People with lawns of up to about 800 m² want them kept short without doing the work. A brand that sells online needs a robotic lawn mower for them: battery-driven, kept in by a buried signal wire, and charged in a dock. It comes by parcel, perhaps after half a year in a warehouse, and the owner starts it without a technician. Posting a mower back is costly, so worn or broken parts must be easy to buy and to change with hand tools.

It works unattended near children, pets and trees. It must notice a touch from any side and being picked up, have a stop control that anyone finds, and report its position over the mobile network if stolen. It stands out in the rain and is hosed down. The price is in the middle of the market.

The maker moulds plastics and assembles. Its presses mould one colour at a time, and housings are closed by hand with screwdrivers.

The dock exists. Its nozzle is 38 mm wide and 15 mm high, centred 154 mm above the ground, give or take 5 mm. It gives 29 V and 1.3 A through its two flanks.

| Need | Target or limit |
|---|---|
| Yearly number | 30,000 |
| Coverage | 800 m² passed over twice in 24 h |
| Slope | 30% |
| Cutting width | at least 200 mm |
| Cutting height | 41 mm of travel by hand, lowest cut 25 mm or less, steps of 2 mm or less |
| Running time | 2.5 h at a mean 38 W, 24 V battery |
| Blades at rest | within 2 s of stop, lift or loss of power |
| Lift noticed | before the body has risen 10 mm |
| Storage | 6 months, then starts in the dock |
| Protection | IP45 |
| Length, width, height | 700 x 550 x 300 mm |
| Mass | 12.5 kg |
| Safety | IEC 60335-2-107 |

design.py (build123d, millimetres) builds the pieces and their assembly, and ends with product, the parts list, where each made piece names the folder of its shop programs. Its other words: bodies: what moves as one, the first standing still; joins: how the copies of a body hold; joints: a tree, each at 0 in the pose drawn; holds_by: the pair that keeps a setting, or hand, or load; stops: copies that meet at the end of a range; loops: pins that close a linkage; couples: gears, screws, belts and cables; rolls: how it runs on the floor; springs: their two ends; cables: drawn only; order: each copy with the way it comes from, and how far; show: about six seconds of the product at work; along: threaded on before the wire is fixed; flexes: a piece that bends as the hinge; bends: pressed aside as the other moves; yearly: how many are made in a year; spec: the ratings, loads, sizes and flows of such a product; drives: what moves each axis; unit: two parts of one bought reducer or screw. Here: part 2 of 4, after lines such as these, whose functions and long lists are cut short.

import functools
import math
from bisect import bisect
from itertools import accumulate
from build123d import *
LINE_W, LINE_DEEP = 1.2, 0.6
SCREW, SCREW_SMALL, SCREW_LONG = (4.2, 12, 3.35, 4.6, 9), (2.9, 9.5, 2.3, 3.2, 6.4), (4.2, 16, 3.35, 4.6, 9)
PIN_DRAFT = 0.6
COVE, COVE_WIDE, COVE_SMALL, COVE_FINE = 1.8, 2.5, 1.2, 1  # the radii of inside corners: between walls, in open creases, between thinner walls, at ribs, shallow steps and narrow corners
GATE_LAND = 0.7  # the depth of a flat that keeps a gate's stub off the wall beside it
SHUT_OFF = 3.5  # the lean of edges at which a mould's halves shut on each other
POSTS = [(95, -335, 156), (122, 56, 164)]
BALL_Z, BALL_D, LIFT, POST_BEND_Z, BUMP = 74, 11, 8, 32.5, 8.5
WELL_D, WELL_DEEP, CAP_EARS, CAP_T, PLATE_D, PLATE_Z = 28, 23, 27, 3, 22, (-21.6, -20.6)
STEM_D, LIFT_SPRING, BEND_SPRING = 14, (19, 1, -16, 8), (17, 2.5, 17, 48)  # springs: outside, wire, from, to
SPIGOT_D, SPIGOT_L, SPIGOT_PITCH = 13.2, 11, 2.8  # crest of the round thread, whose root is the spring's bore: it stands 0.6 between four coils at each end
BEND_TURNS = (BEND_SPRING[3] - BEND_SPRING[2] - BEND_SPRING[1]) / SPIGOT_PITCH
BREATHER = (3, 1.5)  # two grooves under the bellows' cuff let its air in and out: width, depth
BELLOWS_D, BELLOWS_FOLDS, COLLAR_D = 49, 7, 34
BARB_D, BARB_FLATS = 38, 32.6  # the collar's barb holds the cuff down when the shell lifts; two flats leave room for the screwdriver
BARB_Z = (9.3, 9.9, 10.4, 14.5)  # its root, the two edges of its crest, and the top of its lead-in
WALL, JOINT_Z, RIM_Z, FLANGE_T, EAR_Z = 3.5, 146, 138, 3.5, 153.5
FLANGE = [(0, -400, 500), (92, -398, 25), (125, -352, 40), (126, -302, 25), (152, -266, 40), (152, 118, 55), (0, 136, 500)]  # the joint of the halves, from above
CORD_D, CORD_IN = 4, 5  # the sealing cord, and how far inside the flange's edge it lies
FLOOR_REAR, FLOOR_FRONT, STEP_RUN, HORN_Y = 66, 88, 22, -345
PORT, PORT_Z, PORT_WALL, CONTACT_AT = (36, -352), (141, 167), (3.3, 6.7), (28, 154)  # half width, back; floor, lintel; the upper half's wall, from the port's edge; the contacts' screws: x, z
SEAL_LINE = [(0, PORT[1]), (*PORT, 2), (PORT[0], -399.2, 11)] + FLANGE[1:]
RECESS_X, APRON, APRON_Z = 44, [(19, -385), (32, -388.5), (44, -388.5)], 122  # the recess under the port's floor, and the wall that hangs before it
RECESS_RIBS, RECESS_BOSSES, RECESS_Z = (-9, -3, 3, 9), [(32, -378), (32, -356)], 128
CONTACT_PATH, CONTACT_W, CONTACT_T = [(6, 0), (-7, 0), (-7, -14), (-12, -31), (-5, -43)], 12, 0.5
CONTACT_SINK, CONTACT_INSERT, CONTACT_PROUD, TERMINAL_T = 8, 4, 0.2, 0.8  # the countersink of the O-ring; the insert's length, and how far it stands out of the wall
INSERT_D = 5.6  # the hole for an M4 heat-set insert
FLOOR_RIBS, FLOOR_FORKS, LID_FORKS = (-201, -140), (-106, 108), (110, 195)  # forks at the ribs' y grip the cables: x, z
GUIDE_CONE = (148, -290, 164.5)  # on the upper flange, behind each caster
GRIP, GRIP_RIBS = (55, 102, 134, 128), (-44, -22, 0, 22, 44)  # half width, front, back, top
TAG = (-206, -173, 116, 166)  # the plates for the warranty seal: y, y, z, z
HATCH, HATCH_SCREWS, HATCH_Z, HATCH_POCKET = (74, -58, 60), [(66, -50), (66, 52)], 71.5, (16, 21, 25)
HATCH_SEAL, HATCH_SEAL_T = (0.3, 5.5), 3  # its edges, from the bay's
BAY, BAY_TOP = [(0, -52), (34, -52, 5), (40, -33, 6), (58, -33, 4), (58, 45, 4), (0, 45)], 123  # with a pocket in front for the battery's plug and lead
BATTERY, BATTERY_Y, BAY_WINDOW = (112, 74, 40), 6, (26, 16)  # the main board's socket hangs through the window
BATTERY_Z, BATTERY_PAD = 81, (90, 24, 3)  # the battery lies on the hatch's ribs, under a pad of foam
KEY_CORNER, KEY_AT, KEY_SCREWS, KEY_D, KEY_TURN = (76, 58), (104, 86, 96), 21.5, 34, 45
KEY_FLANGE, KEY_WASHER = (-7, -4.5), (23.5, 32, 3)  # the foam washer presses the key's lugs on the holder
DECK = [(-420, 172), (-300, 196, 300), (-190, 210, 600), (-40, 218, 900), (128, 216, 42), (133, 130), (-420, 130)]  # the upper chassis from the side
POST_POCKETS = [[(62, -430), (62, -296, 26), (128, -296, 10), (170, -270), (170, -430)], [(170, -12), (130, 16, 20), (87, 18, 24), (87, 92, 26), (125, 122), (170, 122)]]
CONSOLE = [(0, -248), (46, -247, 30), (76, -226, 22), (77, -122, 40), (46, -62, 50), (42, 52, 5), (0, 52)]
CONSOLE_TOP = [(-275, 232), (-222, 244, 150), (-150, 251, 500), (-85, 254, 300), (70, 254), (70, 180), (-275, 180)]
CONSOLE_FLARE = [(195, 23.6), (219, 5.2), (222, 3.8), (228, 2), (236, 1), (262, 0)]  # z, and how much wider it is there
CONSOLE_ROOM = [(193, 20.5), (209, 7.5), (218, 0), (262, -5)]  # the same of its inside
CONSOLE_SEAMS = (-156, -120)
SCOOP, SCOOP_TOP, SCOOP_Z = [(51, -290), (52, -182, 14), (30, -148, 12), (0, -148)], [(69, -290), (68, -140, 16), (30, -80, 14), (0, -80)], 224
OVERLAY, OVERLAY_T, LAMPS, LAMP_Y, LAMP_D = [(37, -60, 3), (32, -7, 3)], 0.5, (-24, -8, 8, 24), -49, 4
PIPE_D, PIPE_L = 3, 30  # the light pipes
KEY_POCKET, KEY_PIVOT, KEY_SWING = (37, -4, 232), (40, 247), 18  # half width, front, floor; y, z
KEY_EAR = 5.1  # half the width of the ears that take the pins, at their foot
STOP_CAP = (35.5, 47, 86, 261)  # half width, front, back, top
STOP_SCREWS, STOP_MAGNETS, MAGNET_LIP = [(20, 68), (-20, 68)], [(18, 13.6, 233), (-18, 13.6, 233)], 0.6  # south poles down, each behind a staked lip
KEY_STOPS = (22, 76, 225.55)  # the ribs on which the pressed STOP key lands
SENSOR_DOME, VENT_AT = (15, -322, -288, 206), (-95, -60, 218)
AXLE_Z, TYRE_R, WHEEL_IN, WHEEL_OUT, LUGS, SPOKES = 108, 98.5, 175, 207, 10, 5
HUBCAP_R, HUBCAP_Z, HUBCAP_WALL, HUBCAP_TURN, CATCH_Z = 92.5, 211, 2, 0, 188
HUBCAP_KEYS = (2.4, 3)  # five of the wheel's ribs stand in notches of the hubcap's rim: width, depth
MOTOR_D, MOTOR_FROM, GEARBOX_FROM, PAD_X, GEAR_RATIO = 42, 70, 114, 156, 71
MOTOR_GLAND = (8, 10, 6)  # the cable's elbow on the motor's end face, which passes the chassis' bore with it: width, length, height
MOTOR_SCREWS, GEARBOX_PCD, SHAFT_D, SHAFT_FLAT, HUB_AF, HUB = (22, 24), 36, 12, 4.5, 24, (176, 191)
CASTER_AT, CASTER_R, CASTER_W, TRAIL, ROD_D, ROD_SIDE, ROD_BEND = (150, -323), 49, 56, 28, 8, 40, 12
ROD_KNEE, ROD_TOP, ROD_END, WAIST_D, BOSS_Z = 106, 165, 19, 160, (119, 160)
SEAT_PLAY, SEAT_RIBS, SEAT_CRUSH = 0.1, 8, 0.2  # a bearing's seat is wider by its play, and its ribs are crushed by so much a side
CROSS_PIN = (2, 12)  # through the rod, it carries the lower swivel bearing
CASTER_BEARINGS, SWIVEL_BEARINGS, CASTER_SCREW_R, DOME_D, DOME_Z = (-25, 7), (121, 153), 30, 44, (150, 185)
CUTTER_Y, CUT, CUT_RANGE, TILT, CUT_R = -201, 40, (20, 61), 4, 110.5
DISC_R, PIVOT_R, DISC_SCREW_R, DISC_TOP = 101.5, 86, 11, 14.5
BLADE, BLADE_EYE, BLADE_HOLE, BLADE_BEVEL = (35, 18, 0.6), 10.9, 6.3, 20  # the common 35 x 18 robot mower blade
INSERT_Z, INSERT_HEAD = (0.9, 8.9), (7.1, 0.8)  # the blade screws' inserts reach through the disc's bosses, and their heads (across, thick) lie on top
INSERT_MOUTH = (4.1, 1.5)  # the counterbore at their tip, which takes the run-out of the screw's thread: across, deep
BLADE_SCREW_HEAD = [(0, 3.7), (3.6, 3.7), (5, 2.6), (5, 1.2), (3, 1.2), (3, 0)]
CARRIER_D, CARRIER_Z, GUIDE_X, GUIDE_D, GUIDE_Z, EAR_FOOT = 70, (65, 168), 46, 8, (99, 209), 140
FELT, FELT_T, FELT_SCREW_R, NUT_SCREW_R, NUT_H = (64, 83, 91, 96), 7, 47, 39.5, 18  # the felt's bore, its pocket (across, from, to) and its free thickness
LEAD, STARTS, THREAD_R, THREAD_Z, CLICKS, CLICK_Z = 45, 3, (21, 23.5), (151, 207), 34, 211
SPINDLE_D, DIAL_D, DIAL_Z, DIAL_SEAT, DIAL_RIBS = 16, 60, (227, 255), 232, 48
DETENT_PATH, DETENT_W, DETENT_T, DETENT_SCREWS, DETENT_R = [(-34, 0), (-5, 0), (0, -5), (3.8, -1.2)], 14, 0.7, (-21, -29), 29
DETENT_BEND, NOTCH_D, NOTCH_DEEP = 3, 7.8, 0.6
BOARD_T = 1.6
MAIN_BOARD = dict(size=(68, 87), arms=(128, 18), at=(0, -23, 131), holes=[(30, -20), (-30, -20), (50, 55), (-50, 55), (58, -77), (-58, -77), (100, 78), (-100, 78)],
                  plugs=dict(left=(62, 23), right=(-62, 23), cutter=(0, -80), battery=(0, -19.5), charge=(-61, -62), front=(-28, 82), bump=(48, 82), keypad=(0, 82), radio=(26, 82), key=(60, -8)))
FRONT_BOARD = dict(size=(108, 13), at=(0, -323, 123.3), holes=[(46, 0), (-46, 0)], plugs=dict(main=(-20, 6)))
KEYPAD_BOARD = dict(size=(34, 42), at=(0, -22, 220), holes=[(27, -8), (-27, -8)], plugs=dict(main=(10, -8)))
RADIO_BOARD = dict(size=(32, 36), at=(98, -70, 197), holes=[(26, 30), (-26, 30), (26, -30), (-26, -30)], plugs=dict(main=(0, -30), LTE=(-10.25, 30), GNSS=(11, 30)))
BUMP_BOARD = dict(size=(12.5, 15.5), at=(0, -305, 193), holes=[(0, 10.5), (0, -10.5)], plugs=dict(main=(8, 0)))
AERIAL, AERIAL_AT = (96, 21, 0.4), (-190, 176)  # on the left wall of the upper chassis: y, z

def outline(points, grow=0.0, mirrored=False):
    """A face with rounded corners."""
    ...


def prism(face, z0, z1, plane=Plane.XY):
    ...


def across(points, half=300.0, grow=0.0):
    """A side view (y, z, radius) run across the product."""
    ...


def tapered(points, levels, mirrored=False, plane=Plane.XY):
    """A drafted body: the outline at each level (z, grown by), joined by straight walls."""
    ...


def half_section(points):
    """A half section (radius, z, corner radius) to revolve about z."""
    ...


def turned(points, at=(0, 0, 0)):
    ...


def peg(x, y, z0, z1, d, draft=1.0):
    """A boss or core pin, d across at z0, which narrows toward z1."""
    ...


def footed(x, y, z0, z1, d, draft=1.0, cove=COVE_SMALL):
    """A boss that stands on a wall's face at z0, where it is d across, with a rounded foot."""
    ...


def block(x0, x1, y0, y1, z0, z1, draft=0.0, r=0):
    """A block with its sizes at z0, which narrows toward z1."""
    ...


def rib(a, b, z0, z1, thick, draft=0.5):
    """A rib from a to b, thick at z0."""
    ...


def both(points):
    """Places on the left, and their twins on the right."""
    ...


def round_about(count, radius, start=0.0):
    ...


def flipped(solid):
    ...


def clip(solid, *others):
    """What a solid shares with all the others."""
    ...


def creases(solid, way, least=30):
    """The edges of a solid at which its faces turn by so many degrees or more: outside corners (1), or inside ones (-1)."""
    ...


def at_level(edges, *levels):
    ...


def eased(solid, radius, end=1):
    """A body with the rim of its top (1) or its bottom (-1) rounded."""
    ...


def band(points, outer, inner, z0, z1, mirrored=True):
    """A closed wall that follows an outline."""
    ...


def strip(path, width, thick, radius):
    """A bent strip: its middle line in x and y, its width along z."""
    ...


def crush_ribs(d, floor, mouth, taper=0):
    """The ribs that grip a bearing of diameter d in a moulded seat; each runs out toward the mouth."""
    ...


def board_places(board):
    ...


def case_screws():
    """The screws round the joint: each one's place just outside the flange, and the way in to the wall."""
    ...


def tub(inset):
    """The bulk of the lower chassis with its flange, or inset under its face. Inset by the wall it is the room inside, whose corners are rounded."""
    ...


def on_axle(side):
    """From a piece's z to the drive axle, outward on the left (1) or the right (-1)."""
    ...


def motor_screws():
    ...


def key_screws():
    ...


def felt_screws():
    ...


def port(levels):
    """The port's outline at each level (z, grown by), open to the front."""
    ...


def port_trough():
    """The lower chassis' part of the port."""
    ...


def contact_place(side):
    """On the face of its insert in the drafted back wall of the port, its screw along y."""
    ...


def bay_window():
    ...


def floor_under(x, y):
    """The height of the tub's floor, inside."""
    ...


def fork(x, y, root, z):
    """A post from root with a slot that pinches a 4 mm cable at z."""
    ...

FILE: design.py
def make_lower_chassis():
    cx, cy = CASTER_AT
    with BuildPart() as case:
        add(tub(0))
        pad = [peg(0, 0, 142, PAD_X, MOTOR_D + 8.6)] + [peg(x, y, 142, PAD_X, SCREW[4]) for x, y in motor_screws()]
        add([on_axle(side) * boss for side in (1, -1) for boss in pad])
        fillet([e for e in creases(case.part, -1) if abs(e.center().X) > 142 and abs(e.center().Y) < MOTOR_D], COVE_SMALL)
        add([on_axle(side) * rib((x * 0.72, y * 0.72), (x, y), 142, PAD_X, 2.6, 1) for side in (1, -1) for x, y in motor_screws()])
        for x, y, dx, dy in case_screws():
            add([peg(x, y, JOINT_Z, 128 if x else RIM_Z - 1, SCREW[4] + 0.6), rib((x, y), (x + 12 * dx, y + 12 * dy), JOINT_Z, 129, 2.6) if x else rib((x, y), (x, y - 10), JOINT_Z, RIM_Z - 1, SCREW[4] + 0.5)])
        bracket = [(112, -372), (cx + 15, cy - 1, 9), (143, -268), (112, -300)]
        swivel = turned([(0, BOSS_Z[0]), (13.8, BOSS_Z[0]), (14.2, JOINT_Z), (14, BOSS_Z[1] - 1), (13.2, BOSS_Z[1]), (0, BOSS_Z[1])], (cx, cy, 0))
        foot = clip(footed(cx, cy, JOINT_Z, JOINT_Z + 3, 28.3), tapered(bracket, [(JOINT_Z - 2, -0.1), (JOINT_Z + 3, -0.2)]))
        pocket = tapered(bracket, [(BOSS_Z[0] - 1, -2.6), (JOINT_Z - 3, -3)]) - swivel
        outrigger = tapered(bracket, [(BOSS_Z[0], -0.5), (JOINT_Z, 0)]) + [swivel, foot] - eased(pocket.solid(), COVE_SMALL)
        add([outrigger, flipped(outrigger)])
        half, front, back, top = GRIP
        grip = block(-half - WALL, half + WALL, front + 4, back + WALL, FLOOR_REAR, top + WALL, 1, 15) + block(-half - 7, half + 7, front + 6, back + 8, FLOOR_REAR + WALL, FLOOR_REAR, 1, 16)
        grip += [Pos(x, 0, 0) * across([(back - 1, FLOOR_REAR + 2), (back + 7.5, FLOOR_REAR + 2), (back + 3, top), (back - 1, top)], 1) for x in GRIP_RIBS]
        add(grip - eased(block(-half, half, front, back, 60, top, 1, 12), COVE))
        add(block(150, 154.5, TAG[0], TAG[1], JOINT_Z, RIM_Z, 1) + block(152, 155, TAG[0], TAG[1], JOINT_Z, TAG[2], 0.5))
        add(tub(WALL), mode=Mode.SUBTRACT)
        add(clip(port([(PORT_Z[0] - 2 * WALL, 2 * CORD_IN), (JOINT_Z, 2 * CORD_IN - 0.2)]), tub(1.5)))
        add(port_trough(), mode=Mode.SUBTRACT)
        add(band(SEAL_LINE, -CORD_IN + CORD_D / 2 + 0.2, -CORD_IN - CORD_D / 2 - 0.2, JOINT_Z - 4.5, JOINT_Z), mode=Mode.SUBTRACT)
        # Inside: the collar and guide bosses of the cutter, bosses for hatch, boards and key, and ribs
        posts = [peg(0, CUTTER_Y, FELT[3] + 1, 114, CARRIER_D + 8)] + [peg(x, CUTTER_Y, FELT[2] + 1, EAR_FOOT - CUT + CUT_RANGE[0], GUIDE_D + 7) for x in (GUIDE_X, -GUIDE_X)]
        posts += [peg(x, CUTTER_Y + y, FELT[2] + 1, 103, SCREW_SMALL[4] + 1) for x, y in felt_screws()]
        posts += [footed(x, y, HATCH_Z + WALL, HATCH_Z + 15, SCREW[4] + 0.5) for x, y in both(HATCH_SCREWS)]
        boards = [(x, y, board["at"][2], floor_under(x, y)) for board in (MAIN_BOARD, FRONT_BOARD) for x, y in board_places(board)]
        posts += [peg(x, y, z, floor - 2, SCREW_SMALL[4] - 0.9, -0.5) for x, y, z, floor in boards]
        posts += [footed(*KEY_AT[:2], KEY_AT[2] + WALL, KEY_AT[2] + 14.5, 29.9)] + [peg(x, y, KEY_AT[2] + 1, KEY_AT[2] + 10.5, SCREW_SMALL[4] + 0.6) for x, y in key_screws()]
        add(posts)
        ribs = [((50, FLOOR_RIBS[0]), (143, FLOOR_RIBS[0]), 90, 104), ((0, -300), (72, -300), 90, 102), ((0, FLOOR_RIBS[1]), (143, FLOOR_RIBS[1]), 90, 102), ((60, 30), (142.5, 30), 68, 84), ((60, -30), (142.5, -30), 68, 84)]
        webs = [clip(rib(*line, 2), tub(1.5)) for line in ribs]
        add(webs + [flipped(web) for web in webs] + [fork(FLOOR_FORKS[0], y, FLOOR_FRONT + 2, FLOOR_FORKS[1]) for y in FLOOR_RIBS])
        length, width = BATTERY[0] / 2 + 0.1, BATTERY[1] / 2 + 0.1
        grips = [block(x - 1.2, x + 1.2, width, width + 3, BAY_TOP + 1, 88, 0.5) for x in (48, -48)] + [block(length, length + 3, y - 1.2, y + 1.2, BAY_TOP + 1, 88, 0.5) for y in (20, -20)]
        add([Pos(0, BATTERY_Y) * Rot(0, 0, turn) * grip for grip in grips for turn in (0, 180)])
        roof = PORT_Z[0] - WALL + 1
        front = [(-x, y) for x, y in APRON[::-1]] + APRON
        add(tapered(front + [(x, y + 2.4) for x, y in front[::-1]], [(APRON_Z, -0.2), (roof, 0)]))
        add([block(x - 0.9, x + 0.9, APRON[0][1] + 1, HORN_Y + 1, roof, RECESS_Z, 0.6) for x in RECESS_RIBS] + [peg(x, y, roof, RECESS_Z, SCREW_SMALL[4] + 1) - peg(x, y, RECESS_Z, roof - 1, 3.4, PIN_DRAFT) for x, y in both(RECESS_BOSSES)])
        holes = [peg(x, y, JOINT_Z, 132, SCREW[2], PIN_DRAFT) for x, y, dx, dy in case_screws()]
        (low, high), seat = SWIVEL_BEARINGS, 11 + SEAT_PLAY
        holes += [turned([(0, BOSS_Z[0]), (11.4, BOSS_Z[0]), (seat, BOSS_Z[0] + 1), (seat, low + 7), (9.9, low + 7), (9.6, JOINT_Z), (9.9, high), (seat, high), (seat, BOSS_Z[1] - 0.5), (11.4, BOSS_Z[1]), (0, BOSS_Z[1])], (x, y, 0)) for x, y in both([CASTER_AT])]
        bore = turned([(0, 138), (MOTOR_D / 2 + 0.2, 138), (MOTOR_D / 2 + 0.3, PAD_X - 2.7), (MOTOR_D / 2 + 1.6, PAD_X - 2.7), (MOTOR_D / 2 + 1.6, PAD_X - 0.3), (MOTOR_D / 2 + 1.9, PAD_X), (0, PAD_X)]) + [peg(x, y, PAD_X, PAD_X - 11, SCREW[2], PIN_DRAFT) for x, y in motor_screws()]
        holes += [on_axle(side) * bore for side in (1, -1)]
        holes += [peg(0, CUTTER_Y, 116, FELT[3] - 1, CARRIER_D + 2.5, 1)] + [peg(x, CUTTER_Y, GUIDE_Z[0], 125, GUIDE_D - 0.06, 0) for x in (GUIDE_X, -GUIDE_X)]
        holes += [peg(0, CUTTER_Y, 80, FELT[3], FELT[1] + 0.4)] + [peg(x, CUTTER_Y, FELT[2] - 1, FELT[3], GUIDE_D + 2) for x in (GUIDE_X, -GUIDE_X)]
        holes += [peg(x, CUTTER_Y + y, FELT[2], 100, SCREW_SMALL[2], PIN_DRAFT) for x, y in felt_screws()] + [peg(x, y, HATCH_Z, HATCH_Z + 12, SCREW[2], PIN_DRAFT) for x, y in both(HATCH_SCREWS)]
        holes += [peg(x, y, z, max(z - 20, floor - 1.7), SCREW_SMALL[2], PIN_DRAFT) for x, y, z, floor in boards]
        holes += [peg(*KEY_AT[:2], KEY_AT[2], KEY_AT[2] + 12, 24.5)] + [peg(x, y, KEY_AT[2], KEY_AT[2] + 8, SCREW_SMALL[2], PIN_DRAFT) for x, y in key_screws()]
        add(holes + [bay_window()], mode=Mode.SUBTRACT)
        add([Pos(x, y) * rib_ for x, y in both([CASTER_AT]) for rib_ in crush_ribs(22, low + 7.5, low) + crush_ribs(22, high - 0.5, high + 6.4)])
    return case.part


def upper_edges(solid, above):
    """The edges between a body's roof and its walls."""
    roof = [f for f in solid.faces() if f.center().Z > above and f.normal_at(f.center()).Z > 0.5]
    edges = [e for f in roof for e in f.edges()]
    return [e for e in edges if sum(e.is_same(other) for other in edges) == 1]


@functools.cache
def hood(inset):
    """The bulk of the upper chassis with its flange, or inset under its face. Inset by the wall it is the room inside, whose corners are rounded."""
    foot, room = JOINT_Z - inset, inset == WALL
    body = clip(tapered(FLANGE, [(foot, -7 - inset + inset / 20), (226, -11 - inset)], True), across(DECK, grow=-inset)).solid()
    body = body.fillet(7 - inset, upper_edges(body, 160))
    pockets = [eased(tapered(pocket, [(z - inset, inset), (230, inset + 3)]), COVE + inset, -1) for pocket, (x, y, z) in zip(POST_POCKETS, POSTS)]
    pockets += [flipped(pocket) for pocket in pockets]
    flare = CONSOLE_ROOM if room else [(z - inset * 0.6 * (grow > 2), grow - inset) for z, grow in CONSOLE_FLARE]
    console = clip(tapered(CONSOLE, flare, True), across(CONSOLE_TOP, grow=-inset)).solid()
    half, front, back, top = SENSOR_DOME
    dome = block(-half + inset - 5, half - inset + 5, front + inset - 6, back - inset + 6, 185, top - inset, 14, 9 - inset)
    half, front, floor = KEY_POCKET
    cuts = [Solid.make_loft([Pos(0, 0, z - inset) * outline(shape, inset * 0.6, True).outer_wire() for shape, z in ((SCOOP, SCOOP_Z), (SCOOP_TOP, 258 + inset))], ruled=True),
            block(-half - 8 * inset, half + 8 * inset, front - inset, 80, floor - inset, 270, -0.5, 2)]
    if room:
        body, console = body - pockets, console - cuts
        body = body.fillet(COVE_FINE, [e for e in creases(body, 1, 15) if e.center().Z > JOINT_Z])
        return body + [console.fillet(COVE, [e for e in creases(console, 1) if e.center().Z > SCOOP_Z - 2 * WALL + 2]), eased(dome, COVE)]
    if not inset:
        cuts = [eased(cut, radius, -1) for cut, radius in zip(cuts, (COVE_FINE, COVE_SMALL))]
    if inset < 1:
        console = console.fillet(3.5 - inset, upper_edges(console, 230))
    body += [console, dome]
    if not inset:
        body += tapered(FLANGE, [(JOINT_Z, 0), (JOINT_Z + FLANGE_T, -0.2)], True)
        body = body.fillet(COVE_WIDE, creases(body, -1))
    return (body - pockets - cuts).solids().sort_by(SortBy.VOLUME)[-1]


def detent_places():
    """The two detent springs: over the height screw's notches, and under the keys."""
    return [Pos(-DETENT_R, CUTTER_Y, CLICK_Z + 3) * Rot(0, 0, -90) * Rot(90, 0, 0), Pos(0, KEY_PIVOT[0], KEY_POCKET[2] + DETENT_T / 2) * Rot(0, 0, 90) * Rot(-90, 0, 0)]


def key_pin_holes(d):
    return [Pos(0, *KEY_PIVOT) * Rot(0, 90 * side, 0) * peg(0, 0, 27, 50, d, 0) for side in (1, -1)]


def port_mouth():
    half = PORT[0] + PORT_WALL[0] - 0.5
    return block(-half, half, -402, -384, JOINT_Z - 1, PORT_Z[1], SHUT_OFF)


def aerial_place():
    """On the inside of the left wall, facing inward."""
    point, normal = max(hood(WALL).find_intersection_points(Axis((0, *AERIAL_AT), (1, 0, 0))), key=lambda hit: hit[0].X)
    return Location(Plane(point, x_dir=(0, 1, 0), z_dir=normal * -math.copysign(1, normal.X)))


def make_upper_chassis(drilled=True):
    top = CONSOLE_TOP[-3][1]
    with BuildPart() as case:
        add(hood(0))
        add([peg(x, y, JOINT_Z, EAR_Z, SCREW[4] + 1.6, 2) for x, y, dx, dy in case_screws()])
        add([block(151, 155, TAG[0], TAG[1], JOINT_Z, JOINT_Z + FLANGE_T, 1) + block(152, 155, TAG[0], TAG[1], JOINT_Z, TAG[3], 0.5)])
        x, y, z = GUIDE_CONE
        cone = block(x - 26, x + 7, y - 7, y + 7, JOINT_Z, JOINT_Z + FLANGE_T - 0.5, 2, 6) + peg(x, y, JOINT_Z + 1, z, 10, 11) - peg(x, y, JOINT_Z, z - 7, 5, 9)
        add([cone, flipped(cone)])
        add(hood(WALL), mode=Mode.SUBTRACT)
        (inner, outer), lean, roof = PORT_WALL, math.tan(math.radians(PIN_DRAFT)), JOINT_Z + 50
        add(clip(port([(JOINT_Z, outer), (roof, outer + 50 * lean)]) - port([(JOINT_Z, inner), (roof, inner - 50 * lean)]), hood(1.5)))
        fillet([e for e in creases(case.part, -1) if abs(e.center().X) < PORT[0] + 2 * outer and e.center().Y < PORT[1] + 2 * outer and e.center().Z > PORT_Z[1]], COVE_SMALL)
        add(port_mouth(), mode=Mode.SUBTRACT)
        add(band(SEAL_LINE, -CORD_IN + 1, -CORD_IN - 1, JOINT_Z - 1.7, JOINT_Z))
        x, z = CONTACT_AT  # two ribs over each contact keep it level
        add([clip(block(at - 1, at + 1, PORT[1], PORT[1] + inner + 1, z + CONTACT_W / 2 + 0.1, roof, -0.5), hood(1.5)) for side in (1, -1) for at in (side * (x - 6), side * (x + 4))])
        seams = [block(-110, 110, y - LINE_W / 2, y + LINE_W / 2, 214, 270) for y in CONSOLE_SEAMS]
        add([seam - hood(LINE_DEEP) for seam in seams] + [prism(outline(OVERLAY, 0.3, True), top - OVERLAY_T, top + 1)], mode=Mode.SUBTRACT)
        # Inside: wells of the posts, sockets of the guide rods, bosses for boards and springs, light tubes
        hanging = [footed(x, y, z - WALL, z - WELL_DEEP - 2.5, WELL_D + 5.9) for x, y, z in both(POSTS)] + [footed(x, y + dy, z - WALL, z - 14, SCREW[4] + 0.3) for x, y, z in both(POSTS) for dy in (CAP_EARS, -CAP_EARS)]
        hanging += [footed(x, CUTTER_Y, SCOOP_Z - WALL, 197, GUIDE_D + 5.9) for x in (GUIDE_X, -GUIDE_X)] + [peg(0, CUTTER_Y, SCOOP_Z - 1, CLICK_Z + 0.3, 22.4), peg(0, CUTTER_Y, SCOOP_Z - 1, DIAL_SEAT, 22, PIN_DRAFT)]
        boards = [(x, y, board["at"][2] + BOARD_T * (board is not RADIO_BOARD)) for board in (KEYPAD_BOARD, RADIO_BOARD, BUMP_BOARD) for x, y in board_places(board)]
        hanging += [clip(peg(x, y, z, 260, SCREW_SMALL[4] - 0.9, -0.5), hood(1.5)) for x, y, z in boards]
        hanging += [clip(fork(x, y, 216, z), hood(1.5)) for x, z in both([LID_FORKS]) for y in FLOOR_RIBS]
        hanging += [peg(x, LAMP_Y, top - 1.5, 226, 7.5) for x in LAMPS] + [peg(*VENT_AT[:2], VENT_AT[2], VENT_AT[2] - 4, 20, -8)]
        over, under = ([(place * Pos(x, DETENT_T / 2, 0)).position for x in DETENT_SCREWS] for place in detent_places())
        hanging += [peg(p.X, p.Y, p.Z, SCOOP_Z - 1, SCREW_SMALL[4], -1) for p in over] + [peg(p.X, p.Y, p.Z - 1, p.Z - 9, SCREW_SMALL[4] + 0.3) for p in under]
        add(hanging + [rib((x, y - 4), (x, y + 3), 214.5, z, 3, 1) for x, y, z in both([KEY_STOPS])])
        holes = [peg(x, y, JOINT_Z, EAR_Z, SCREW[3], -0.5) for x, y, dx, dy in case_screws()]
        r = WELL_D / 2
        holes += [turned([(0, 0), (r + 2.4, 0), (r + 2.4, -1.6), (r, -1.6), (r - 0.3, -WELL_DEEP), (0, -WELL_DEEP)], post) for post in both(POSTS)]
        holes += [peg(x, y + dy, z, z - 11, SCREW[2], PIN_DRAFT) for x, y, z in both(POSTS) for dy in (CAP_EARS, -CAP_EARS)]
        holes += [turned([(0, 197), (GUIDE_D / 2 + 1, 197), (GUIDE_D / 2 + 0.1, 198.5), (GUIDE_D / 2 + 0.1, GUIDE_Z[1] + 0.3), (3.3, GUIDE_Z[1] + 0.3), (3.1, 221), (0, 221)], (x, CUTTER_Y, 0)) for x in (GUIDE_X, -GUIDE_X)]
        holes += [peg(0, CUTTER_Y, CLICK_Z, DIAL_SEAT + 1, SPINDLE_D + 0.7, PIN_DRAFT)] + [peg(x, y, z, z + 9, SCREW_SMALL[2], PIN_DRAFT) for x, y, z in boards]
        holes += [peg(x, LAMP_Y, 225, top - 4, PIPE_D + 0.8, 0.5) + peg(x, LAMP_Y, top - 5, top, PIPE_D + 0.14, 0) for x in LAMPS] + [turned([(0, -9), (7.3, -9), (7, -4), (6, -4), (6, 1), (0, 1)], VENT_AT)]
        holes += [peg(p.X, p.Y, p.Z, p.Z + 7, SCREW_SMALL[2], PIN_DRAFT) for p in over] + [peg(p.X, p.Y, p.Z, p.Z - 7, SCREW_SMALL[2], PIN_DRAFT) for p in under]
        cheeks = [rib((41.6, -7), (40.2, 49), 222, 240.5, 3, 0.6), rib((41.3, -7), (40.2, 34), 240, 249, 2.3, 0.6)]  # slots that core the keys' cheeks
        holes.append(block(-DETENT_W / 2 - 1.5, DETENT_W / 2 + 1.5, under[0].Y + SCREW_SMALL[4] / 2, 58, KEY_POCKET[2] + 1, KEY_POCKET[2] - 1.8, 2))  # room for the keys' spring to bend, which drains aft
        holes += cheeks + [flipped(slot) for slot in cheeks] + key_pin_holes(3.2) * drilled
        sunk = turned([(0, -0.5), (CONTACT_SINK / 2 + 0.5, -0.5), (INSERT_D / 2, (CONTACT_SINK - INSERT_D) / 2), (INSERT_D / 2, WALL + 1), (0, WALL + 1)])
        holes += [contact_place(side) * Pos(0, CONTACT_PROUD, 0) * Rot(-90, 0, 0) * sunk for side in (1, -1) if drilled]
        add(holes, mode=Mode.SUBTRACT)
    return case.part


def make_sealing_cord():
    with BuildPart() as cord:
        path = outline(SEAL_LINE, -CORD_IN, True).outer_wire()
        sweep(Plane(path @ 0, z_dir=path % 0) * Face(Wire.make_circle(CORD_D / 2)), path)
    return cord.part


def make_hatch():
    half, front, back = HATCH
    x, width, length = HATCH_POCKET
    with BuildPart() as hatch:
        add(block(-half, half, front, back, FLOOR_REAR + WALL, FLOOR_REAR, 2, 7))
        add([block(at - width / 2 - 2.5, at + width / 2 + 2.5, -length / 2 - 2.5, length / 2 + 2.5, FLOOR_REAR + 1, BATTERY_Z, 2, 4) for at in (x, -x)])
        # A rim inside the seal and ribs across it keep the plate flat, and carry the battery
        add(tapered(BAY, [(FLOOR_REAR + 1, -0.7), (BATTERY_Z, -0.9)], True) - tapered(BAY, [(FLOOR_REAR, -3), (BATTERY_Z + 1, -2.8)], True))
        ahead, behind, side = BAY[2][1] + 1.85, BAY[-1][1] - 1.85, BAY[3][0] - 1.85
        add([rib(a, b, FLOOR_REAR + 1, BATTERY_Z, 2) for a, b in (((x, ahead), (x, behind)), ((-x, ahead), (-x, behind)), ((-side, ahead), (side, ahead)), ((-side, 0), (side, 0)))])
        add([peg(x, y, FLOOR_REAR + 1, HATCH_Z, 11.5, 2) for x, y in both(HATCH_SCREWS)])
        add([block(at - width / 2, at + width / 2, -length / 2, length / 2, FLOOR_REAR, BATTERY_Z - 2.5, 2, 1.5) for at in (x, -x)], mode=Mode.SUBTRACT)
        add([peg(x, y, FLOOR_REAR, HATCH_Z - 2.5, 9) + peg(x, y, FLOOR_REAR, HATCH_Z, SCREW[3], 0) for x, y in both(HATCH_SCREWS)], mode=Mode.SUBTRACT)
    return hatch.part


def make_hatch_seal():
    with BuildPart() as seal:
        with BuildSketch():
            add(outline(BAY, HATCH_SEAL[1], True))
            add(outline(BAY, HATCH_SEAL[0], True), mode=Mode.SUBTRACT)
        extrude(amount=HATCH_SEAL_T)
    return seal.part


def make_battery_pad():
    length, width, thick = BATTERY_PAD
    with BuildPart() as pad:
        with BuildSketch():
            RectangleRounded(length, width, 4)
        extrude(amount=thick)
    return pad.part


def make_overlay():
    with BuildPart() as overlay:
        with BuildSketch():
            add(outline(OVERLAY, mirrored=True))
            with Locations([(x, LAMP_Y) for x in LAMPS]):
                Circle(LAMP_D / 2, mode=Mode.SUBTRACT)
        extrude(amount=OVERLAY_T)
    return overlay.part


def make_light_pipe():
    with BuildPart() as pipe:
        revolve(half_section([(0, -PIPE_L), (PIPE_D / 2 - 0.3, -PIPE_L), (PIPE_D / 2, 0.6 - PIPE_L), (PIPE_D / 2, 0), (LAMP_D / 2 - 0.15, 0), (LAMP_D / 2 - 0.15, OVERLAY_T), (0, OVERLAY_T)]), Axis.Z)
    return pipe.part

def make_contact():
    with BuildPart() as contact:
        add(strip([(x, y - CONTACT_T / 2) for x, y in CONTACT_PATH], CONTACT_W, CONTACT_T, 1.5))
        Cylinder(2.15, 4, rotation=(90, 0, 0), mode=Mode.SUBTRACT)
    return contact.part


def make_detent_spring():
    with BuildPart() as spring:
        add(strip(DETENT_PATH, DETENT_W, DETENT_T, DETENT_BEND))
        with Locations([(x, 0, 0) for x in DETENT_SCREWS]):
            Cylinder(SCREW_SMALL[3] / 2, 4, rotation=(90, 0, 0), mode=Mode.SUBTRACT)
    return spring.part


def make_key_holder():
    with BuildPart() as holder:
        with BuildSketch():
            Circle(16)
            SlotCenterToCenter(2 * KEY_SCREWS, 9)
            Circle(7.2, mode=Mode.SUBTRACT)
            Rectangle(22, 6.6, mode=Mode.SUBTRACT)
            with Locations(round_about(2, KEY_SCREWS)):
                Circle(SCREW_SMALL[3] / 2, mode=Mode.SUBTRACT)
        extrude(amount=-2.5)
    return holder.part


def make_safety_key():
    """z = 0 is the top of the holder; the lugs lie along y."""
    face, seat = KEY_FLANGE
    with BuildPart() as key:
        revolve(half_section([(0, face), (KEY_D / 2, face), (KEY_D / 2 - 0.1, seat), (7, seat), (6.7, 10), (0, 10)]), Axis.Z)
        add([block(-KEY_D / 2, KEY_D / 2, -1.8, 1.8, face, -17, 1.5, 1), block(-3, 3, -10.5, 10.5, 0, 2.8, 2)])
        add(block(-3.3, 3.3, -10.8, 10.8, face, seat, 1) - peg(0, 0, seat, face - 2, 14, 2), mode=Mode.SUBTRACT)  # windows under the lugs
        add(turned([(0, seat), (3.3, seat), (3.55, 7), (4.08, 7), (4.08, 9.5), (4.3, 10), (0, 10)]), mode=Mode.SUBTRACT)
    return key.part


def make_key_washer():
    bore, outside, thick = KEY_WASHER
    with BuildPart() as washer:
        with BuildSketch():
            Circle(outside / 2)
            Circle(bore / 2, mode=Mode.SUBTRACT)
        extrude(amount=thick)
    return washer.part


def stop_cap_body(inset):
    half, front, back, top = STOP_CAP
    plan = tapered([(half, front, 4), (half, back - 2, 9), (0, back, 200)], [(238 - inset, 0.4 - inset), (top + 4, -0.6 - inset)], True)
    body = clip(plan, across([(front - 9, top - 0.5), (back - 18, top + 1, 200), (back + 9, top - 3), (back + 9, 230), (front - 9, 230)], grow=-inset)).solid()
    return body.fillet(3.2 - inset, upper_edges(body, 250))


def under_stop_cap():
    """The room under the cap's skirt, and the notch for the START key."""
    half, front, back, top = STOP_CAP
    return across([(front - 5, 236), (front - 5, 246), (front + 12, 240), (front + 20, 249, 4), (back + 5, 250), (back + 5, 236)]) + block(-31.9, 31.9, front - 5, front + 5, 237, 252, SHUT_OFF)


def make_stop_cap():
    half, front, back, top = STOP_CAP
    with BuildPart() as cap:
        add(stop_cap_body(0) - stop_cap_body(2))
        add(under_stop_cap(), mode=Mode.SUBTRACT)
        add([peg(x, y, 249, top - 0.5, SCREW_SMALL[4], -1) - peg(x, y, 249, 258, SCREW_SMALL[2], PIN_DRAFT) for x, y in STOP_SCREWS])
    return cap.part


def make_key_rocker(drilled=True, staked=True):
    """The START key, with the tail that carries the STOP cap; it rocks over its detent. The rims of its magnets' pockets are staked over them."""
    half, front, floor = KEY_POCKET
    y, z = KEY_PIVOT
    top = CONSOLE_TOP[-3][1]
    side = [(front + 1.4, 220), (front + 2, top, 3), (y + 5, top - 2, 3), (y + 7, 249, 1), (81.5, 249, 3), (82, 220)]
    wall = 2.2

    def pad(inset):
        return block(inset - 27, 27 - inset, 5 + inset, 31 - inset, top - 2.6 - inset, top + 2.6 - inset, 25, 4.5)
    with BuildPart() as rocker:
        add([clip(across(side), block(-30.5, 30.5, -20, 100, 238, 270, 1)), pad(0)])
        fillet(creases(rocker.part, -1), COVE_FINE)
        room = clip(across([(*p[:2], p[2] + 0.6) if p[2:] == (3,) else p for p in side], grow=-wall), block(wall - 30.5, 30.5 - wall, -20, 100, 238 - wall, 270, 1)).solid()
        add(room.fillet(wall / 2, [e for e in creases(room, 1) if e.center().Z > 238]), mode=Mode.SUBTRACT)
        add(eased(pad(wall), wall / 2), mode=Mode.SUBTRACT)
        ear = clip(block(29.5, half - 0.5, y - 6, y + 6, 238, z + 4.5, 1), block(20, 50, y - KEY_EAR, y + KEY_EAR, 238, z + 5, SHUT_OFF))
        ear -= block(30.6, half - 2.7, y - 6, y + 6, 237, z + 2.4, 1)
        add([ear, flipped(ear)])
        tip = y + 1.75
        cam = across([(tip - 1.5, top - 3), (tip - 0.85, 235.2, 0.8), (tip + 0.85, 235.2, 0.8), (tip + 1.5, top - 3)], DETENT_W)  # the detent's cam
        add(clip(cam, block(1 - DETENT_W / 2, DETENT_W / 2 - 1, tip - 3, tip + 3, top, 234, 0.6)))
        add([block(x - 1.2, x + 1.2, front + 3, front + 9, top - 1, floor, 0.6) for x in (10, -10)] + [peg(x, y, z, top + 1, 11.2, -1) for x, y, z in STOP_MAGNETS])
        add([clip(footed(x, y, top + 2.6 - wall, top - 2, 11.9, cove=COVE_FINE), pad(wall / 2)) for x, y, z in STOP_MAGNETS])
        add([peg(x, y, z, z + 3, 8.16, 0.6) + eased(peg(x, y, z + 2, top - 1, 7.4), COVE_FINE) for x, y, z in STOP_MAGNETS] + [peg(x, y, 245, 250, SCREW_SMALL[3], 0) for x, y in STOP_SCREWS], mode=Mode.SUBTRACT)
        lip = [(3.2, 0), (5.1, 0), (5.1, -MAGNET_LIP), (3.2, -MAGNET_LIP)] if staked else [(4.08, 0), (5.1, 0), (5.08, -1.05), (4.1, -1.05)]
        add([turned(lip, at) for at in STOP_MAGNETS])
        if drilled:
            add(key_pin_holes(2.95), mode=Mode.SUBTRACT)
    return rocker.part


# ---------------------------------------------------------------- posts
def coils(first, last):
    """The bending spring's wire between two numbers of turns, counted from its foot."""
    outside, wire, low, high = BEND_SPRING
    with BuildPart() as spring:
        with BuildLine():
            path = Helix(SPIGOT_PITCH, (last - first) * SPIGOT_PITCH, (outside - wire) / 2, center=(0, 0, wire / 2 + first * SPIGOT_PITCH))
        with BuildSketch(Plane(path @ 0, z_dir=path % 0)):
            Circle(wire / 2)
        sweep(is_frenet=True)
    return Rot(0, 0, 360 * first) * spring.part


def spigot(root, tip, first):
    """A spigot's skin with its round thread, in which the bending spring's coils lie from the first on."""
    r, way = SPIGOT_D / 2, math.copysign(1, tip - root)
    return turned([(5, root), (r, root), (r, tip - way), (r - 0.8, tip), (5, tip)]) - [Pos(0, 0, BEND_SPRING[2]) * coils(first + k, first + k + 1) for k in range(6)]


def make_plunger(staked=True):
    """Its stud is staked over the sensor plate; as moulded, the stud is straight."""
    seat, top, (under, over), guide = LIFT_SPRING[2], BEND_SPRING[2], PLATE_Z, WELL_D / 2 - 0.5
    stud = [(0, under - 0.9), (3.15, under - 0.9), (3.55, under), (1.5, under)] if staked else [(0, under - 4.5), (1.5, under - 4.5)]
    with BuildPart() as plunger:
        revolve(half_section(stud + [(1.5, over), (2.3, over), (2.4, seat - 2.4), (10.4, seat - 2.4), (10.5, over), (PLATE_D / 2 + 0.15, over), (PLATE_D / 2 + 0.4, -WELL_DEEP), (guide - 0.4, -WELL_DEEP), (guide, 0.4 - WELL_DEEP),
                                     (guide, seat - 0.15), (9.5, seat), (STEM_D / 2, seat), (STEM_D / 2, top), (5, top), (5, top + SPIGOT_L), (4.3, top + SPIGOT_L), (3.85, seat), (1.1, seat), (0.8, seat - 2), (0, seat - 2)]), Axis.Z)
        add(spigot(top, top + SPIGOT_L, -0.9))
        land = guide - GATE_LAND
        add(prism(outline([(0, land), (6, land - 0.2), (6, guide + 1), (0, guide + 1)], mirrored=True), -WELL_DEEP - 1, seat + 1), mode=Mode.SUBTRACT)
    return plunger.part


def make_sensor_plate():
    with BuildPart() as plate:
        with BuildSketch():
            Circle(PLATE_D / 2)
            Circle(SCREW_SMALL[3] / 2, mode=Mode.SUBTRACT)
        extrude(amount=PLATE_Z[1] - PLATE_Z[0])
    return plate.part


def make_post_cap():
    seat, (root, under, over, tip) = LIFT_SPRING[3], BARB_Z
    with BuildPart() as cap:
        with BuildSketch():
            Circle(20)
            SlotCenterToCenter(2 * CAP_EARS, 10, rotation=90)
            with Locations((0, CAP_EARS), (0, -CAP_EARS)):
                Circle(SCREW[3] / 2, mode=Mode.SUBTRACT)
            Circle(12, mode=Mode.SUBTRACT)
        extrude(amount=CAP_T)
        stop = LIFT_SPRING[2] + LIFT
        revolve(half_section([(10.6, stop), (WELL_D / 2 - 0.7, stop), (WELL_D / 2 - 0.2, 0), (12.8, 3), (12.6, seat + 2.5), (9.8, seat + 2.5), (9.6, seat + 7), (STEM_D / 2 + 0.25, seat + 7), (STEM_D / 2 + 0.15, seat), (10.2, seat)]), Axis.Z)
        revolve(half_section([(COLLAR_D / 2 - 2, CAP_T), (COLLAR_D / 2 + 0.3, CAP_T), (COLLAR_D / 2 + 0.1, root), (BARB_D / 2, under), (BARB_D / 2 - 0.1, over), (COLLAR_D / 2 - 0.4, tip), (COLLAR_D / 2 - 1.8, tip)]), Axis.Z)
        add([block(-BARB_D / 2, BARB_D / 2, side * BARB_FLATS / 2, side * CAP_EARS, root, tip + 1, -1) for side in (1, -1)], mode=Mode.SUBTRACT)
        width, deep = BREATHER
        add([block(side * 13.5, side * 22, -width / 2, width / 2, CAP_T - deep, tip + 1, -1) for side in (1, -1)], mode=Mode.SUBTRACT)
    return cap.part


def make_ball_stud():
    top, foot = BEND_SPRING[3], BEND_SPRING[3] - SPIGOT_L
    with BuildPart() as stud:
        revolve(half_section([(0, foot), (5, foot), (5, top), (11, top), (10.8, top + 2), (7.5, top + 2.2), (7.5, top + 4.8), (14.5, top + 5), (14.2, top + 7),
                              (5.6, top + 7.5), (3.1, BALL_Z - 4), (0, BALL_Z - 4)]), Axis.Z)
        add(spigot(top, foot, 5.6))
        with Locations((0, 0, BALL_Z)):
            Sphere(BALL_D / 2)
        fin = prism(outline([(3.9, top + 6), (8.2, top + 6), (4.2, BALL_Z - 7.5), (3, BALL_Z - 7.5)]), -0.9, 0.9, Plane.XZ)
        add([Rot(0, 0, 90 * k) * fin for k in range(4)])
        revolve(half_section([(0, foot), (3.8, foot), (3.5, top + 5), (1.5, BALL_Z - 4), (1.4, BALL_Z + 2.5, 1), (0, BALL_Z + 2.5)]), Axis.Z, mode=Mode.SUBTRACT)
    return stud.part


def make_bellows():
    top, pitch = BEND_SPRING[3] + 5, 5.2
    folds = [(BELLOWS_D / 2 + (-4.2, 0.9)[k % 2] + 0.2 * (BELLOWS_FOLDS - k), 10 + pitch * k / 2, 0.7) for k in range(2 * BELLOWS_FOLDS)]
    with BuildPart() as bellows:
        outer = [(COLLAR_D / 2 + 2.2, 3), (COLLAR_D / 2 + 2.2, 9)] + folds + [(19, top - 4, 2), (12, top), (7.4, top)]
        inner = [(7.4, top - 3), (12.3, top - 3), (12.5, top - 1.8), (18, top - 5)] + [(r - 2.2, z, c) for r, z, c in folds[::-1]] + [(COLLAR_D / 2, 9.2), (COLLAR_D / 2, 3)]
        revolve(half_section(outer + inner), Axis.Z)
    return bellows.part


def coil(outside, wire, z0, z1):
    with BuildPart() as spring:
        with BuildSketch():
            Circle(outside / 2)
            Circle(outside / 2 - wire, mode=Mode.SUBTRACT)
        extrude(amount=z1 - z0)
    return spring.part


def make_lift_spring():
    return coil(*LIFT_SPRING)


def make_bending_spring():
    return coils(0, BEND_TURNS)


# ---------------------------------------------------------------- drive wheels
def flatted(d, flat, z0, z1, draft=0.0):
    """A shaft or bore with one flat, toward +x."""
    return peg(0, 0, z0, z1, d, draft) - block(flat, d, -d, d, z0, z1 + 1, -draft)


def make_gearmotor_case():
    r = MOTOR_D / 2
    with BuildPart() as case:
        revolve(half_section([(0, MOTOR_FROM), (r - 1, MOTOR_FROM), (r - 0.5, MOTOR_FROM + 1), (r - 0.5, GEARBOX_FROM), (r, GEARBOX_FROM), (r, PAD_X), (11.95, PAD_X), (11.95, PAD_X + 2), (10, PAD_X + 2), (10, PAD_X - 1),
                              (SHAFT_D / 2 + 0.03, PAD_X - 1), (SHAFT_D / 2 + 0.03, 146.1), (14.5, 146.1), (14.5, GEARBOX_FROM + 2), (2.03, GEARBOX_FROM + 2), (2.03, 108.1), (11, 108.1), (11, 77.9), (2.03, 77.9), (2.03, 72), (0, 72)]), Axis.Z)
        width, length, height = MOTOR_GLAND
        add(block(-width / 2, width / 2, -length, 0, MOTOR_FROM, MOTOR_FROM - height, r=1))
        add([peg(x, y, PAD_X, PAD_X - 9, 3, 0) for x, y in round_about(4, GEARBOX_PCD / 2)], mode=Mode.SUBTRACT)
    return case.part


def make_gearmotor_rotor():
    with BuildPart() as rotor:
        revolve(half_section([(0, 72.5), (2, 72.5), (2, 78), (10.5, 78), (10.5, 108), (2, 108), (2, GEARBOX_FROM + 8), (0, GEARBOX_FROM + 8)]), Axis.Z)
    return rotor.part


def make_gearmotor_output():
    with BuildPart() as output:
        revolve(half_section([(2.2, GEARBOX_FROM + 2.1), (14, GEARBOX_FROM + 2.1), (14, 146), (SHAFT_D / 2, 146), (SHAFT_D / 2, HUB[1] - 0.5), (4, HUB[1] - 0.5), (4, 205.4), (3.4, 206), (0, 206), (0, GEARBOX_FROM + 9), (2.2, GEARBOX_FROM + 9)]), Axis.Z)
        add(block(SHAFT_FLAT, 9, -9, 9, HUB[0], HUB[1]), mode=Mode.SUBTRACT)
    return output.part


def make_motor_flange():
    seat = 12 + SEAT_PLAY
    with BuildPart() as flange:
        add(block(-MOTOR_SCREWS[0] - 6, MOTOR_SCREWS[0] + 6, -MOTOR_SCREWS[1] - 6, MOTOR_SCREWS[1] + 6, PAD_X, PAD_X + 3.5, 2, 6))
        add([peg(0, 0, PAD_X, PAD_X + 16, 29.6)] + [rib((0, 0), p, PAD_X + 1, PAD_X + 8, 2.2) for p in round_about(4, 25, 45)])
        revolve(half_section([(0, PAD_X), (14, PAD_X), (14, PAD_X + 1.2), (seat, PAD_X + 1.2), (seat, PAD_X + 8), (10, PAD_X + 8), (10, PAD_X + 10), (11, PAD_X + 10), (11, PAD_X + 15.3), (11.5, PAD_X + 16), (0, PAD_X + 16)]), Axis.Z, mode=Mode.SUBTRACT)
        add([peg(x, y, PAD_X, PAD_X + 4, SCREW[3], -0.5) for x, y in motor_screws()] + [peg(x, y, PAD_X, PAD_X + 4, 3.3, -0.5) for x, y in round_about(4, GEARBOX_PCD / 2)], mode=Mode.SUBTRACT)
        add(crush_ribs(24, PAD_X + 8.5, PAD_X + 2.2))
    return flange.part


def hexagon(across_flats, radius=1):
    return [(x, y, radius) for x, y in round_about(6, across_flats / math.sqrt(3), 30)]


def make_wheel_hub():
    with BuildPart() as hub:
        extrude(Pos(0, 0, HUB[0]) * outline(hexagon(HUB_AF)), HUB[1] - HUB[0], dir=(0, 0, 1))
        add(flatted(SHAFT_D + 0.1, SHAFT_FLAT + 0.05, HUB[0] - 1, HUB[1] + 1), mode=Mode.SUBTRACT)
    return hub.part


def spoke_turns(start=0):
    return [Rot(0, 0, HUBCAP_TURN + start + 360 * k / SPOKES) for k in range(SPOKES)]


def make_drive_wheel():
    middle, inside = (WHEEL_IN + WHEEL_OUT) / 2, HUBCAP_R + 1.7
    with BuildPart() as wheel:
        revolve(half_section([(4.2, HUB[1]), (4.2, HUB[1] + 3), (16.3, HUB[1] + 3, 2), (16.8, WHEEL_IN + 3.5, COVE), (inside - 0.3, WHEEL_IN + 3.5, COVE), (inside, WHEEL_OUT), (TYRE_R - 0.3, WHEEL_OUT, 1.5), (TYRE_R, middle), (TYRE_R - 0.3, WHEEL_IN, 1.5), (8, WHEEL_IN), (8, HUB[1])]), Axis.Z)
        add(tapered(hexagon(HUB_AF + 0.1), [(WHEEL_IN - 1, 0.15), (HUB[1], 0)]), mode=Mode.SUBTRACT)
        lug = [(TYRE_R - 1, -4.5), (AXLE_Z, -1.8, 1), (AXLE_Z, 1.8, 1), (TYRE_R - 1, 4.5)]
        rows = [(Rot(0, 0, 360 * (k + 0.5 * row) / LUGS), end) for k in range(LUGS) for row, end in enumerate((WHEEL_IN + 1, WHEEL_OUT - 1))]
        add([turn * tapered(lug, [(middle, 0), (end, -0.3)]) for turn, end in rows])
        pocket = [(TYRE_R + 0.1, -1.9, 0.5), (TYRE_R + 5, -0.8, 0.5), (TYRE_R + 5, 0.8, 0.5), (TYRE_R + 0.1, 1.9, 0.5)]  # cores each lug from its inboard end
        add([turn * tapered(pocket, [(min(middle, end), 0), (max(middle, end) - 2.2, -0.2)]) for turn, end in rows], mode=Mode.SUBTRACT)
        add([turn * rib((15.5, 0), (inside + 1, 0), WHEEL_IN + 2, WHEEL_IN + 12, 2.2) for turn in spoke_turns(18) + spoke_turns(54)])  # ribs
        add([turn * rib((inside - 7, 0), (inside + 1, 0), WHEEL_IN + 2, HUBCAP_Z - 14 + up, HUBCAP_KEYS[0] + 0.2) for start, up in ((18, HUBCAP_KEYS[1] - 0.3), (54, 0)) for turn in spoke_turns(start)])
        catch = clip(turned([(HUBCAP_R + 0.5, CATCH_Z), (inside + 1, CATCH_Z), (inside + 1, CATCH_Z + 4), (inside, CATCH_Z + 4), (HUBCAP_R + 0.5, CATCH_Z + 1.5)]), block(80, 100, -6, 6, 180, 210))
        add([turn * catch for turn in spoke_turns()])
        add([turn * clip(peg(0, 0, WHEEL_IN - 1, CATCH_Z, 2 * inside + 0.1, PIN_DRAFT), block(HUBCAP_R - 1.5, 100, -6.5, 6.5, 170, 190)) for turn in spoke_turns()], mode=Mode.SUBTRACT)
    return wheel.part


def hubcap_body(inset):
    """The hubcap's bulk, inset under its face, which dips between the rim and the centre."""
    face = [(HUBCAP_R, -14), (HUBCAP_R - 0.4, 0, 2.5 - inset), (86 + inset, 0, 10 - inset), (62 + inset, -8.5, 50 + inset), (30 + inset, -1.8, 30 - inset)]
    return turned([(0, HUBCAP_Z - 14 - inset)] + [(r - inset, HUBCAP_Z + z - inset, *corner) for r, z, *corner in face] + [(0, HUBCAP_Z - 1.5 - inset)])


def hook_widths():
    """Between the sides of each hook of the hubcap, which narrows toward its barb."""
    return [turn * block(HUBCAP_R - 6, HUBCAP_R + 6, -5.3, 5.3, HUBCAP_Z - 13, CATCH_Z - 5, SHUT_OFF) for turn in spoke_turns()]


def hubcap_notches():
    (width, deep), rim = HUBCAP_KEYS, HUBCAP_Z - 14
    side = [(width / 2 + 0.8, rim - 1), (width / 2 + 0.08, rim + 1), (width / 2 - 0.05, rim + deep)]
    notch = across(side + [(-y, z) for y, z in side[::-1]], 2)
    return [turn * Pos(HUBCAP_R - 1, 0) * notch for turn in spoke_turns(18)]


def make_hubcap():
    window, petal = [(36, -5.5, 3), (83, -14.5, 5), (85, 0, 60), (83, 14.5, 5), (36, 5.5, 3)], [(34, -8.5, 4), (78, -28, 5), (84, 0, 70), (78, 28, 5), (34, 8.5, 4)]
    floor = [(39, -5, 2), (71, -21, 3), (75, 0, 55), (71, 21, 3), (39, 5, 2)]
    top = HUBCAP_Z
    with BuildPart() as cap:
        levels = ((floor, top - 11.5, 0), (petal, top - 7.5, -0.6), (petal, top + 0.2, 0.6))
        dish, back = (Solid.make_loft([Pos(0, 0, z - inset) * outline(shape, grow + inset * 0.9).outer_wire() for shape, z, grow in levels], ruled=True) for inset in (0, HUBCAP_WALL))
        dish = dish.fillet(HUBCAP_WALL / 2, at_level(dish.edges(), top - 11.5, top - 7.5))
        add(hubcap_body(0) - [turn * dish for turn in spoke_turns(36)])
        room = hubcap_body(HUBCAP_WALL) - [turn * back for turn in spoke_turns(36)]
        add(room.fillet(HUBCAP_WALL / 2, [e for e in creases(room, 1) if e.center().Z > top - 15]), mode=Mode.SUBTRACT)
        add([turn * prism(outline(window), top - 12, top + 1) for turn in spoke_turns()], mode=Mode.SUBTRACT)
        revolve(half_section([(26.4, top), (26.6, top - 2.3), (27.4, top - 2.3), (27.6, top)]), Axis.Z, mode=Mode.SUBTRACT)
        hook = turned([(HUBCAP_R - 1.9, top - 13), (HUBCAP_R - 0.3, top - 13), (HUBCAP_R, top - 14), (HUBCAP_R + 0.1, CATCH_Z - 0.05), (HUBCAP_R + 1.1, CATCH_Z - 0.05), (HUBCAP_R + 1.1, CATCH_Z - 1), (HUBCAP_R - 0.4, CATCH_Z - 4), (HUBCAP_R - 1.6, CATCH_Z - 4)])
        add([clip(hook, width) for width in hook_widths()])  # hooks
        add(hubcap_notches(), mode=Mode.SUBTRACT)
    return cap.part


# ---------------------------------------------------------------- casters
def rod_corners():
    return [(0, 0, ROD_TOP), (0, 0, ROD_KNEE), (-ROD_SIDE, TRAIL, ROD_KNEE), (-ROD_SIDE, TRAIL, CASTER_R), (ROD_END, TRAIL, CASTER_R)]


def cross_pin_place():
    """Square to the plane of the rod's first bend."""
    d, length = CROSS_PIN
    return Pos(0, 0, SWIVEL_BEARINGS[0] - d / 2) * Rot(0, 0, math.degrees(math.atan2(ROD_SIDE, TRAIL))) * Rot(0, 90, 0) * Pos(0, 0, -length / 2)


def make_caster_rod():
    with BuildPart() as rod:
        with BuildLine() as path:
            FilletPolyline(*rod_corners(), radius=ROD_BEND)
        with BuildSketch(Plane.XY.offset(ROD_TOP)):
            Circle(ROD_D / 2)
        sweep(path=path.line)
        chamfer([face.edge() for face in rod.faces().filter_by(GeomType.PLANE)], 0.5)
        add(cross_pin_place() * peg(0, 0, 0, CROSS_PIN[1], CROSS_PIN[0], 0), mode=Mode.SUBTRACT)
    return rod.part


def caster_half(way):
    """The section of half a caster's tread and side, toward -z or +z."""
    side = way * CASTER_W / 2
    return [(CASTER_R, 0), (CASTER_R - 0.6, side * 0.4, 80), (CASTER_R - 4.5, side, 6), (0, side), (0, side - way * 2.6), (CASTER_R - 6.8, side - way * 2.6, 3.6), (CASTER_R - 3.2, side * 0.4, 77), (CASTER_R - 2.6, 0)]


def make_caster_hub_half():
    side, (first, second), seat = -CASTER_W / 2, CASTER_BEARINGS, 11 + SEAT_PLAY
    outside = turned(caster_half(-1)[:4] + [(0, 0)])
    with BuildPart() as half:
        revolve(half_section(caster_half(-1)), Axis.Z)
        add([peg(0, 0, side + 1, second + 7, 28, 0.8)] + [peg(x, y, 0, side + 1, SCREW[4] - 0.5, -0.6) for x, y in round_about(3, CASTER_SCREW_R)])
        add([rib(a, b, side + 1, -8, 1.8) & outside for a, b in zip(round_about(3, 13, 60), round_about(3, CASTER_R, 60))])
        revolve(half_section([(CASTER_R - 2.8, -1), (CASTER_R - 1.75, -1), (CASTER_R - 1.75, 2), (CASTER_R - 2.8, 2)]), Axis.Z)
        revolve(half_section([(0, side), (11.5, side), (seat, first + 1), (seat, first + 7), (10.1, first + 7), (9.8, second), (seat, second), (seat, second + 6), (11.4, second + 7), (0, second + 7)]), Axis.Z, mode=Mode.SUBTRACT)
        add([peg(x, y, 0, side + 3, SCREW[2], PIN_DRAFT) for x, y in round_about(3, CASTER_SCREW_R)], mode=Mode.SUBTRACT)
        add(crush_ribs(22, first + 7.5, first + 1.1) + crush_ribs(22, second - 0.5, second + 5.9))
    return half.part


def make_caster_lid_half():
    side = CASTER_W / 2
    with BuildPart() as half:
        revolve(half_section(caster_half(1)), Axis.Z)
        add([peg(x, y, side - 1, 0, 14.6) for x, y in round_about(3, CASTER_SCREW_R)])
        revolve(half_section([(CASTER_R - 4, -1), (CASTER_R - 1.3, -1), (CASTER_R - 1.3, 2.2), (CASTER_R - 4, 2.2)]), Axis.Z, mode=Mode.SUBTRACT)
        add([peg(x, y, side, 2.5, 10.4) + peg(x, y, 0, 3, SCREW[3], 0) for x, y in round_about(3, CASTER_SCREW_R)], mode=Mode.SUBTRACT)
    return half.part


def make_caster_dome():
    (low, top), r = DOME_Z, DOME_D / 2
    with BuildPart() as dome:
        revolve(half_section([(r, low), (r - 0.6, top, r - 1), (0, top), (0, top - 2), (r - 2.6, top - 2, r - 3), (r - 2, low)]), Axis.Z)
        revolve(half_section([(14.45, low + 1), (16, low + 1), (16.5, top - 8), (13.3, top - 6), (13.8, BOSS_Z[1] - 0.75), (14.25, BOSS_Z[1] - 0.75)]), Axis.Z)  # its ribbed sleeve grips the boss
        add(crush_ribs(28.2, BOSS_Z[1] - 0.25, low + 1.2, 0.1))
    return dome.part


# ---------------------------------------------------------------- cutter and its height
def disc_place():
    """The blades' plane: nose down, the front tip at the cutting height."""
    return Pos(0, CUTTER_Y + 3.5, CUT + CUT_R * math.sin(math.radians(TILT))) * Rot(TILT, 0, 0)


def blade_places():
    return [Rot(0, 0, 30 + 120 * k) * Pos(PIVOT_R, 0, 0) for k in range(3)]


def make_disc():
    with BuildPart() as disc:
        revolve(half_section([(6.1, DISC_TOP - 3), (23, DISC_TOP - 3), (62, 1.5), (DISC_R - 0.2, 1.5, 1), (DISC_R, 4.5), (62.4, 4.5), (23.4, DISC_TOP), (6.1, DISC_TOP)]), Axis.Z)
        add([place * (peg(0, 0, 4, INSERT_Z[1], 11) + peg(0, 0, 2, INSERT_Z[0], 14, 20)) for place in blade_places()])
        add([place * peg(0, 0, *INSERT_Z, INSERT_D, 0) for place in blade_places()] + [peg(x, y, 10, 16, 4.3, 0) for x, y in round_about(3, DISC_SCREW_R, 30)], mode=Mode.SUBTRACT)
    return disc.part


def blade_corners():
    half = [(-BLADE_EYE, 4, 1), (-BLADE_EYE + 5, BLADE[1] / 2, 1), (BLADE[0] - BLADE_EYE, BLADE[1] / 2, 0.5)]
    return half + [(x, -y, r) for x, y, r in half[::-1]]


def make_blade():
    length, width, thick = BLADE
    with BuildPart() as blade:
        extrude(outline(blade_corners()), thick, dir=(0, 0, 1))
        Cylinder(BLADE_HOLE / 2, 4, mode=Mode.SUBTRACT)
        bevel = math.tan(math.radians(BLADE_BEVEL))
        add([across([(side * width / 2, 0), (side * (width / 2 - 3), 3 * bevel), (side * (width / 2 + 1), 3 * bevel), (side * (width / 2 + 1), 0)], 40) for side in (1, -1)], mode=Mode.SUBTRACT)
    return blade.part


def make_blade_insert():
    """z = 0 is the underside of its head."""
    with BuildPart() as insert:
        add(sleeve(4, INSERT_D, INSERT_Z[0] - INSERT_Z[1]))
        add(sleeve(4, *INSERT_HEAD))
        add(Pos(0, 0, INSERT_Z[0] - INSERT_Z[1]) * sleeve(0, *INSERT_MOUTH), mode=Mode.SUBTRACT)
    return insert.part


def make_blade_screw():
    """z = 0 is the shoulder, which bears on the insert."""
    with BuildPart() as screw:
        revolve(half_section(BLADE_SCREW_HEAD + [(1.8, 0), (1.8, -0.7), (2, -0.9), (2, -8), (0, -8)]), Axis.Z)
        extrude(Pos(0, 0, 3.7) * outline(round_about(6, 3 / math.sqrt(3))), 1.8, dir=(0, 0, -1), mode=Mode.SUBTRACT)
    return screw.part


def make_disc_hub(tapped=True):
    with BuildPart() as hub:
        revolve(half_section([(2.15, DISC_TOP - 3), (5.9, DISC_TOP - 3), (6, DISC_TOP), (18, DISC_TOP), (17.85, DISC_TOP + 5), (8, DISC_TOP + 5, 1), (7.8, DISC_TOP + 9), (2.15, DISC_TOP + 9)]), Axis.Z)
        add(flatted(8.04, 3.02, DISC_TOP, DISC_TOP + 10, -PIN_DRAFT), mode=Mode.SUBTRACT)
        if tapped:
            add([peg(x, y, DISC_TOP - 1, DISC_TOP + 6, 4, 0) for x, y in round_about(3, DISC_SCREW_R, 30)], mode=Mode.SUBTRACT)
    return hub.part
